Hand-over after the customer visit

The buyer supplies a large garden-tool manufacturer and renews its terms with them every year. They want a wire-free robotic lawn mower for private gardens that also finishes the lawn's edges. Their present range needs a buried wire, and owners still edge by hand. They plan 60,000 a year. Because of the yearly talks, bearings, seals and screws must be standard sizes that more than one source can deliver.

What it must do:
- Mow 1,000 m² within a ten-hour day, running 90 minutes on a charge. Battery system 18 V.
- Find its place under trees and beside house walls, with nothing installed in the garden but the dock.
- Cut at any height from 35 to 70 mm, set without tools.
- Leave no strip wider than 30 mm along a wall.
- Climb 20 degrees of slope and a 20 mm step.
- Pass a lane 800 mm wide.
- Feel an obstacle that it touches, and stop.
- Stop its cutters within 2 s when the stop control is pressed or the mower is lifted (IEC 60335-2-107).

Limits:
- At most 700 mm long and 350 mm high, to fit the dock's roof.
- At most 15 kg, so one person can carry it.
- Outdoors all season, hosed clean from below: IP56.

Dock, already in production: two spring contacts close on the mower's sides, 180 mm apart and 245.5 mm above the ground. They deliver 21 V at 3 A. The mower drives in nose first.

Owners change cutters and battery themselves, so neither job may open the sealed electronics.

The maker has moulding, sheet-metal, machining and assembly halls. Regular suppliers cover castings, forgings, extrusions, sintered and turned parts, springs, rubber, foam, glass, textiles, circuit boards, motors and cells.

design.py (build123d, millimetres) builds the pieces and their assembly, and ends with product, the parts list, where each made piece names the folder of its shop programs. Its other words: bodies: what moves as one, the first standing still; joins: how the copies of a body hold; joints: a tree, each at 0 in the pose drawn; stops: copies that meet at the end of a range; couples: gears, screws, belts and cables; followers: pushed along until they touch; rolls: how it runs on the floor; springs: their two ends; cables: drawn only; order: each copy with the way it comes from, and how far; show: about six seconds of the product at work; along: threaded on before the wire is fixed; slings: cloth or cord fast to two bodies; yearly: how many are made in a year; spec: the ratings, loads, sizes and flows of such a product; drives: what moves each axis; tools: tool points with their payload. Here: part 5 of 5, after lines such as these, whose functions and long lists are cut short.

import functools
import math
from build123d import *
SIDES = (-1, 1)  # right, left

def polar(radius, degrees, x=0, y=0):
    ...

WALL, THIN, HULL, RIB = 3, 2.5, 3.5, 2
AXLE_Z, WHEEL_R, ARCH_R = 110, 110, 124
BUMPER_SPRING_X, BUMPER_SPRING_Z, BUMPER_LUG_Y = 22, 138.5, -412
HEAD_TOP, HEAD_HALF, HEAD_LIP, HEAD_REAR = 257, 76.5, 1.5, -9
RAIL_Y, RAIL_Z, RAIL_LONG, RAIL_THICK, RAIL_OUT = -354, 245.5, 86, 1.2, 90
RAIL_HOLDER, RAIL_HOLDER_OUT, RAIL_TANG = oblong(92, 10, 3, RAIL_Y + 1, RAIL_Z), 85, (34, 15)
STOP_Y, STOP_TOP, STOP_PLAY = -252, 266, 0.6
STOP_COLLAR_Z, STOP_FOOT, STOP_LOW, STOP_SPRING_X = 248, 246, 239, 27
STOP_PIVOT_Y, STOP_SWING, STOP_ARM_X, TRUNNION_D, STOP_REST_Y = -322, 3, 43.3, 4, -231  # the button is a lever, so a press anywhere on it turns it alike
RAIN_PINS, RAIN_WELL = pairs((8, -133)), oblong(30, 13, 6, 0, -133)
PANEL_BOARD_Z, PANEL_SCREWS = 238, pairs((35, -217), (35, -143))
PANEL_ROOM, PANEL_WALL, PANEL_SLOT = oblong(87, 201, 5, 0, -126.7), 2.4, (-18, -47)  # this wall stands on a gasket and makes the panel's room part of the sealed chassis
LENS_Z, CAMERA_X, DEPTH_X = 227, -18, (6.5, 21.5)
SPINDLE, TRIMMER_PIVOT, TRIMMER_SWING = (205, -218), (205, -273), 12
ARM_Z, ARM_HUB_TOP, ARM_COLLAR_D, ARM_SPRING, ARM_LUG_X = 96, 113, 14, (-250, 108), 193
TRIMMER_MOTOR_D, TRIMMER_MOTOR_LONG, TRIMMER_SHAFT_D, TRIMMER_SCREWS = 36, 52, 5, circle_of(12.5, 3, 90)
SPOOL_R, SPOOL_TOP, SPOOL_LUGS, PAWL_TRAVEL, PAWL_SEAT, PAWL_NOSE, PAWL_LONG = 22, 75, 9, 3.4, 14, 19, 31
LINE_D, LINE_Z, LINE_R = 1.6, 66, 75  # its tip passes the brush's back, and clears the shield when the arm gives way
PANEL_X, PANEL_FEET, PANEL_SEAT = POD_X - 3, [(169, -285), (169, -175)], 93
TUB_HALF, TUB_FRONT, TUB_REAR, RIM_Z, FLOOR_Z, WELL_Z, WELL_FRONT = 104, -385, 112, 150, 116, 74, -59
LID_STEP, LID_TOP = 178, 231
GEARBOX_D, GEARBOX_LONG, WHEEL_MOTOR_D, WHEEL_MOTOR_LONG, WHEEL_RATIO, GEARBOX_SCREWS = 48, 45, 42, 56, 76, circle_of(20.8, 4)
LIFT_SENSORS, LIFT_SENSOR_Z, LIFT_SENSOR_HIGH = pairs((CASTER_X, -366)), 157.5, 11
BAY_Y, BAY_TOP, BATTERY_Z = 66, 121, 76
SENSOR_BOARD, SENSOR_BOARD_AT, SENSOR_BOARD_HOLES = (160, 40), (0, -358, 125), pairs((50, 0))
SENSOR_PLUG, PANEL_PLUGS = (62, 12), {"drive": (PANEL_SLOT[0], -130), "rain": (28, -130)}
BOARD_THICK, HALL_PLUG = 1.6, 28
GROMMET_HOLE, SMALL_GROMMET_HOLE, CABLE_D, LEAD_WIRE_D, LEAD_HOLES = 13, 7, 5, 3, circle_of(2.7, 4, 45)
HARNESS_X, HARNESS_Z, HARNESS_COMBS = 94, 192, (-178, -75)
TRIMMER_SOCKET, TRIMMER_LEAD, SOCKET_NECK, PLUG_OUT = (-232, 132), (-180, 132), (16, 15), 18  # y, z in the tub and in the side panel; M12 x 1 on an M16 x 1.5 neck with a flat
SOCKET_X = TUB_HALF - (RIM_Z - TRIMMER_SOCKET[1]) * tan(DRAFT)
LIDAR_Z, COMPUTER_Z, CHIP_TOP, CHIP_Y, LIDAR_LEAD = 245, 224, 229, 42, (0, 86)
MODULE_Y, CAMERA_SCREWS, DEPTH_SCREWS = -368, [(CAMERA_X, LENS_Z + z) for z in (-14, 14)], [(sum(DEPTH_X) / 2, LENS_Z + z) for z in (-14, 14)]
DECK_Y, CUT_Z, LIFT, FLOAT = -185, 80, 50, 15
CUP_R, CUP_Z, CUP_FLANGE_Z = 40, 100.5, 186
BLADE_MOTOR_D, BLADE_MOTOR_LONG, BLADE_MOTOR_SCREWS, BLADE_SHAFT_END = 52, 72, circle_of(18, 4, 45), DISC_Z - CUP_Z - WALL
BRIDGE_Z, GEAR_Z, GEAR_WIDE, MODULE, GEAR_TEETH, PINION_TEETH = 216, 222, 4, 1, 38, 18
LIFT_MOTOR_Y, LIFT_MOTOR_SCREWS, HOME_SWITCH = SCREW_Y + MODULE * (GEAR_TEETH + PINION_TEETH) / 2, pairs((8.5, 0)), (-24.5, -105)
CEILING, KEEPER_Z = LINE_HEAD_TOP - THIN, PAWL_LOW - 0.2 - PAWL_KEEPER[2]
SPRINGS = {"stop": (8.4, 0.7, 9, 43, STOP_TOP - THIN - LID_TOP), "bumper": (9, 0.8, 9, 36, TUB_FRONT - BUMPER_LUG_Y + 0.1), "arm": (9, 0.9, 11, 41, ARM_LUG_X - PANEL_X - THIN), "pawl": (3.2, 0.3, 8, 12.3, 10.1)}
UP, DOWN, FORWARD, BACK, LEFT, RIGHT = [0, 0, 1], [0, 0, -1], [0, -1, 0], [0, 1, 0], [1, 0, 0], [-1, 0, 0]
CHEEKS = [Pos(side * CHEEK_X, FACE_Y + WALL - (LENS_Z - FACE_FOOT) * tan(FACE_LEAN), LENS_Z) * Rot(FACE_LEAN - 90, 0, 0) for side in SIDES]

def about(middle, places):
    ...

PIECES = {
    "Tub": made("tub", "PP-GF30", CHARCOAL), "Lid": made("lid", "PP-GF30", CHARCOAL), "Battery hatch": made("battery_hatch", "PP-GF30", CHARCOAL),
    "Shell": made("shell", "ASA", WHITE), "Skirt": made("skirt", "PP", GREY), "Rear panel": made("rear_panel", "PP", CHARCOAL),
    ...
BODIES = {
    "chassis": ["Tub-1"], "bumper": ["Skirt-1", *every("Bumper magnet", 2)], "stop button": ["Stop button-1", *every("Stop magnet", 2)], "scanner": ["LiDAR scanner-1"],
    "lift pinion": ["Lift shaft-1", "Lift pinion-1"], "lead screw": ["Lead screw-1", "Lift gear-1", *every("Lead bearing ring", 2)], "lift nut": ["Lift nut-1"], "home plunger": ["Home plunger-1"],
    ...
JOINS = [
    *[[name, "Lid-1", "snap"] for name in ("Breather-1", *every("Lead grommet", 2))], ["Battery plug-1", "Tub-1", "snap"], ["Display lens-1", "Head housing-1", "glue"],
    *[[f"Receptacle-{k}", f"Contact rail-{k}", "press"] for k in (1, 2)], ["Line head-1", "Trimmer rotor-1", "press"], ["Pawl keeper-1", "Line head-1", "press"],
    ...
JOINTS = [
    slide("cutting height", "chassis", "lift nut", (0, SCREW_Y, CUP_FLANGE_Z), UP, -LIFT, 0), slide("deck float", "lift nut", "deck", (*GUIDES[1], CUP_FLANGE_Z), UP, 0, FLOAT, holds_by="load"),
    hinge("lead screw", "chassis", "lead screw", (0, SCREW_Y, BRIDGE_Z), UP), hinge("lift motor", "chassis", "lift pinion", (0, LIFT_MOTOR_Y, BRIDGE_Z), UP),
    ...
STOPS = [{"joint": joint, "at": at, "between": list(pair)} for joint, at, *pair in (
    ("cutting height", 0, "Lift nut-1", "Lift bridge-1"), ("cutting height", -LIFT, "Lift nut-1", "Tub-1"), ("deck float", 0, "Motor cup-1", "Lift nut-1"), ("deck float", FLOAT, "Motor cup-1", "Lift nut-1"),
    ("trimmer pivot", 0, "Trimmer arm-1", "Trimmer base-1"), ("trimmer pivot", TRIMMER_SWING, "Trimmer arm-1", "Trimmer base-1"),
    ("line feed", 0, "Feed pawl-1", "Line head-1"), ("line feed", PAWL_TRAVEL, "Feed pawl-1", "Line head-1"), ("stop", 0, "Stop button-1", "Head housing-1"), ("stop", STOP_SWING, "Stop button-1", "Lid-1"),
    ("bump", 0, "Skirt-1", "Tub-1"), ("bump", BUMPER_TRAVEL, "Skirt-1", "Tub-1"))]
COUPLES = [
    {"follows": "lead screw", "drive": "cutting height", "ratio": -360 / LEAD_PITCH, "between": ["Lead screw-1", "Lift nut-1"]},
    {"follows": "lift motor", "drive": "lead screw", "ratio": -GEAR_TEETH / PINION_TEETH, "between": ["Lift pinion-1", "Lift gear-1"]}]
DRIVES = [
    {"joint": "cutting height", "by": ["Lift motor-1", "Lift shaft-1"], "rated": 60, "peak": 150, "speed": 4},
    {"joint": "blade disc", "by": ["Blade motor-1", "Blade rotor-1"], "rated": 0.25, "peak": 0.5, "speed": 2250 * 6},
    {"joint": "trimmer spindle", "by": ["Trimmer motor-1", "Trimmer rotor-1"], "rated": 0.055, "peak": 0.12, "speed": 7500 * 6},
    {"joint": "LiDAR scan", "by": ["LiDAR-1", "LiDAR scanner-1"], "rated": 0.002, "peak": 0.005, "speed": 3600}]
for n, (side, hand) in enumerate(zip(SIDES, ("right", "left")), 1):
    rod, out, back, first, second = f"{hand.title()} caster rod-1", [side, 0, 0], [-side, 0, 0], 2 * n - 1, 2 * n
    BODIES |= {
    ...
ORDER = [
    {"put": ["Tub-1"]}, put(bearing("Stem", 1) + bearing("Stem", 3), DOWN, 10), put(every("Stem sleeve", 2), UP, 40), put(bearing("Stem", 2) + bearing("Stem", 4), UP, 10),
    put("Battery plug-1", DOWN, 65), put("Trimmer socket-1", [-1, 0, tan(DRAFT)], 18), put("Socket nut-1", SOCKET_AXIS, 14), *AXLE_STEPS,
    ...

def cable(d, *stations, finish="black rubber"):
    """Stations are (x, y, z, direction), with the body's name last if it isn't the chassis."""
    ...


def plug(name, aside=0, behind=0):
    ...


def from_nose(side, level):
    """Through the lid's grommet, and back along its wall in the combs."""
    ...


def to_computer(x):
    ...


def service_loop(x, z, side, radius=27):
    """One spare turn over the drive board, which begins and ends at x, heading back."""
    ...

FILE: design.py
# Supply:  18 V (21 V full) from the battery on 2.5 mm2 leads and an XT60 plug (30 A), through a 20 A fuse and a main switch. The power key, or the dock,
#          closes that switch, and the controller holds it closed or lets it go: off, nothing is live. The loads take 11 A, and 22 A for moments.
#          21 V 3 A from the dock's rails through a 5 A fuse, a shunt, a diode and a switch that the controller opens in frost, in heat and when the pack is full.
#          The left rail is plus. The 5 V converter is fed between that diode and that switch: by the dock, or by the pack through the switch's body diode,
#          so the controller also starts, and charges, when the pack's protection has cut it off.
# Rails:   18 V for the wheels; 18 V through two stop switches in series for blade, trimmer and lift; 12 V 3 A for the computer, which feeds LiDAR, camera,
#          depth sensor and loudspeaker; 5 V 1 A for the motors' Hall sensors; 3.3 V 0.5 A for logic, the panel and the sensors.
# Drivers: an MCT8316Z (8 A peak) with a fault line, and a cable of three phases and five Hall leads, for each wheel (1.7 A, limited to 3.5), the blade (4 A, limited to 8)
#          and the trimmer (3 A, limited to 6); a DRV8871 (limited to 0.36 A) for the lift motor, whose plug also takes its pulses and the home switch.
# Inputs:  both stop channels, keys, display and rain pins by the panel cable; bump sensors by the sensor cable; each lift sensor and the thermistor by its own lead.
# Stop:    a channel allows running only while its sensor sees the magnet and sinks current, so a press, a lost magnet, a dead sensor or any broken lead stops.
#          Each channel opens one of the two stop switches without the controller. Either also brakes the wheels, lays a 1.2 ohm resistor on the cutters' rail,
#          which brakes the trimmer, and shorts the blade motor's phases, which stops the disc in about 1 s. The controller then holds all stopped until the start key is pressed.
PANEL_PLUG_Z = PANEL_BOARD_Z + BOARD_THICK + 2.6
CABLES = [
    *[cable(d, (x, BAY_Y - 5.6, BAY_TOP + 9, FORWARD), (x, 0, BAY_TOP + 9, FORWARD), (x, -18, 150, UP), (x, 10, 174, BACK), plug(name, x), finish=finish)
      for d, x, name, finish in ((3.6, -3.6, "battery", "black rubber"), (3.6, 3.6, "battery", "#b3261e rubber"), (2, 0, "thermistor", "#e0b020 rubber"))],
    cable(CABLE_D, (-12, DECK_Y - 15, CUP_Z + WALL + BLADE_MOTOR_LONG, UP, "deck"), (-34, DECK_Y - 15, 198, RIGHT, "deck"), (-82, -150, 180, BACK), (-80, -40, 180, BACK), (-42, 10, 184, [1, 1.2, 0]), plug("blade")),
    cable(CABLE_D, (SPINDLE[0], SPINDLE[1] + TRIMMER_MOTOR_D / 2, 134, BACK, "trimmer arm"), (PANEL_X, *TRIMMER_LEAD, RIGHT), (140, *TRIMMER_LEAD, RIGHT),
          *[(SOCKET_X + PLUG_OUT, TRIMMER_SOCKET[0] + dy, TRIMMER_SOCKET[1] - 0.5, FORWARD) for dy in (34, 10)]),
    cable(CABLE_D, (SOCKET_X - HULL - 6.5, *TRIMMER_SOCKET, RIGHT), (70, -216, 152, [0, 1, 1]), (83, -150, 176, BACK), (80, -40, 180, BACK), (42, 10, 184, [-1, 1.2, 0]), plug("trimmer")),
    cable(LEAD_WIRE_D, (0, LIFT_MOTOR_Y, BRIDGE_Z - 60, DOWN), (6, LIFT_MOTOR_Y + 14, 143, BACK), (16, -20, 166, [0.2, 1, 0.4]), (54, 76, 168, [1, 1.5, 0]), plug("lift", -2)),
    cable(2, (HOME_SWITCH[0] - 5, HOME_SWITCH[1], BRIDGE_Z - 2, RIGHT), (-44, -92, 211, BACK), (-10, -20, 186, [1, 1, -0.4]), (58, 74, 171, [1, 1.5, 0]), plug("lift", 4)),
    cable(CABLE_D, (PANEL_SLOT[0], PANEL_PLUGS["drive"][1] + 2, PANEL_PLUG_Z, BACK), (PANEL_SLOT[0], PANEL_SLOT[1] - 17, 248, BACK), *[(*PANEL_SLOT, z, DOWN) for z in (LID_TOP, LID_TOP - 8)],
          (PANEL_SLOT[0], -20, 198, BACK), *service_loop(-24, 194, -1), plug("panel")),
    cable(4, (0, 15, COMPUTER_Z - 4, DOWN), (-14, 31, 206, [-1, 1, 0]), *service_loop(-28, 206, -1), plug("computer")),
    cable(3.5, (*LIDAR_LEAD, LIDAR_Z, DOWN), (*LIDAR_LEAD, COMPUTER_Z - 4, DOWN), (7.5, 77.5, COMPUTER_Z - 15.5, [15, -17, 0]), (15, 69, COMPUTER_Z - 4, UP)),
    cable(LEAD_WIRE_D, (*about(SENSOR_BOARD_AT, [SENSOR_PLUG])[0], SENSOR_BOARD_AT[2] + BOARD_THICK + 5, UP), (66, -326, 146, BACK), (82, -280, 146, [0.4, 1, 0]),
          *[(HARNESS_X, y, RIM_Z + 1, BACK) for y in (-215, -40)], (84, 56, 168, BACK), (48, 90, 166, [-1, 0.4, 0]), plug("sensors")),
    cable(LEAD_WIRE_D, (CAMERA_X, MODULE_Y + 7, LENS_Z, BACK), *from_nose(-1, 2), *to_computer(-21)),
    cable(LEAD_WIRE_D, (sum(DEPTH_X) / 2, MODULE_Y + 7, LENS_Z, BACK), *from_nose(1, 2), *to_computer(21))]
for n, (side, hand) in enumerate(zip(SIDES, ("right", "left"))):
    (sensor_x, sensor_y), (pin_x, pin_y), cheek = LIFT_SENSORS[n], RAIN_PINS[n], (CHEEKS[n] * Pos(0, 0, (9, 5)[n])).position
    CABLES += [
        cable(CABLE_D, (side * 30, *polar(WHEEL_MOTOR_D / 2, 135, 0, AXLE_Z), [0, -1, 1]), (side * 30, -23, 148, UP), (side * 50, 4, 174, [side * 0.7, 1, 0]), plug(f"{hand} wheel")),
        cable(LEAD_WIRE_D, (*cheek, BACK), (side * 30, -326, 216, [-side, 0.6, -0.8]), *from_nose(side, 1), *to_computer(side * 14)),
        cable(LEAD_WIRE_D, (side * (HEAD_HALF - RAIL_TANG[1] - 20), RAIL_Y, RAIL_Z, [-side, 0, 0]), (side * 24, -342, 226, [-side * 0.3, 0.6, -1]), *from_nose(side, 0),
              *service_loop(side * 88, 192, side), *[[(-66, 78, 180, LEFT), (10, 52, 180, [1, -0.5, 0])], [(68, 76, 180, RIGHT), (49, 50, 176, FORWARD)]][n], plug("charge", 2 * side), finish=("black rubber", "#b3261e rubber")[n]),
        cable(LEAD_WIRE_D, (sensor_x, sensor_y + 10.5, LIFT_SENSOR_Z + LIFT_SENSOR_HIGH, UP), (side * 102, -348, 186, [-side, 0.3, 0]), (side * 34, -332, 197, [-side, 0.3, 0]), *from_nose(side, 3),
              *service_loop(side * 88, 204, side), plug(f"{hand} lift")),
        cable(1, (pin_x, pin_y, HEAD_TOP - 8.8, DOWN), (pin_x + 6, pin_y + 2 - 2 * n, PANEL_PLUG_Z + 4 - 4 * n, LEFT), (PANEL_PLUGS["rain"][0] - 3, PANEL_PLUGS["rain"][1] - side, PANEL_PLUG_Z, LEFT))]
CABLES += [cable(2, (*plug(name, 0, 4)[:3], UP), plug(name, 0, HALL_PLUG))  # the Hall leads leave their cable at the phase plug
           for name in ("right wheel", "blade", "trimmer", "left wheel")]

product = {
    "name": "Wire-free LiDAR robotic lawn mower with edge trimmer", "yearly": 60000,
    "pieces": PIECES, "bodies": BODIES, "joins": JOINS, "joints": JOINTS, "stops": STOPS, "couples": COUPLES, "drives": DRIVES, "cables": CABLES, "order": ORDER,
    "springs": [
        *[{"copy": f"Stop spring-{n}", "from": ["chassis", [side * STOP_SPRING_X, STOP_Y, LID_TOP]], "to": ["stop button", [side * STOP_SPRING_X, STOP_Y, STOP_TOP - THIN]]} for n, side in enumerate(SIDES, 1)],
        *[{"copy": f"Bumper spring-{n}", "from": ["chassis", [side * BUMPER_SPRING_X, TUB_FRONT, BUMPER_SPRING_Z]], "to": ["bumper", [side * BUMPER_SPRING_X, BUMPER_LUG_Y, BUMPER_SPRING_Z]]} for n, side in enumerate(SIDES, 1)],
        {"copy": "Arm spring-1", "from": ["chassis", [PANEL_X + THIN, *ARM_SPRING]], "to": ["trimmer arm", [ARM_LUG_X, *ARM_SPRING]]},
        {"copy": "Pawl spring-1", "from": ["line head", [SPINDLE[0] - PAWL_SEAT - SPRINGS["pawl"][4], SPINDLE[1], CEILING - 1.7]], "to": ["pawl", [SPINDLE[0] - PAWL_SEAT, SPINDLE[1], CEILING - 1.7]]}],
    "followers": [{"joint": "home switch", "between": ["Home plunger-1", "Lift nut-1"], "toward": -1}],
    "tools": [{"on": "Blade disc-1", "at": [0, DECK_Y, CUT_Z], "payload_kg": 0}, {"on": "Line head-1", "at": [*SPINDLE, LINE_Z], "payload_kg": 0}],
    "slings": [["Bellows-1", "chassis", "deck"]],
    "rolls": {"along": FORWARD, "wheels": [["right wheel", "Tyre-1"], ["left wheel", "Tyre-2"], ["right caster", "Caster tyre-1"], ["left caster", "Caster tyre-2"]]},
    "show": [
        {"move": {"LiDAR scan": 720, "right swivel": 180, "left swivel": -180}, "seconds": 1},
        {"move": {"cutting height": -40, "blade disc": 720, "LiDAR scan": 1440}, "seconds": 1.5},
        {"move": {"roll": 600, "blade disc": 2880, "trimmer spindle": 2880, "LiDAR scan": 2880}, "seconds": 2.5, "steady": True},
        {"move": {"cutting height": 0, "trimmer pivot": TRIMMER_SWING, "blade disc": 3240, "trimmer spindle": 3600, "stop": STOP_SWING}, "seconds": 1}],
    "spec": {"size": [None, 600, 304], "grams": 13000, "volts": 18, "ip": 56, "run_hours": 1.5,
             "loads": [{"joint": "right wheel", "newton_metres": 7}, {"joint": "left wheel", "newton_metres": 7}, {"joint": "stop", "newtons": 60}, {"joint": "bump", "newtons": 260}]}}
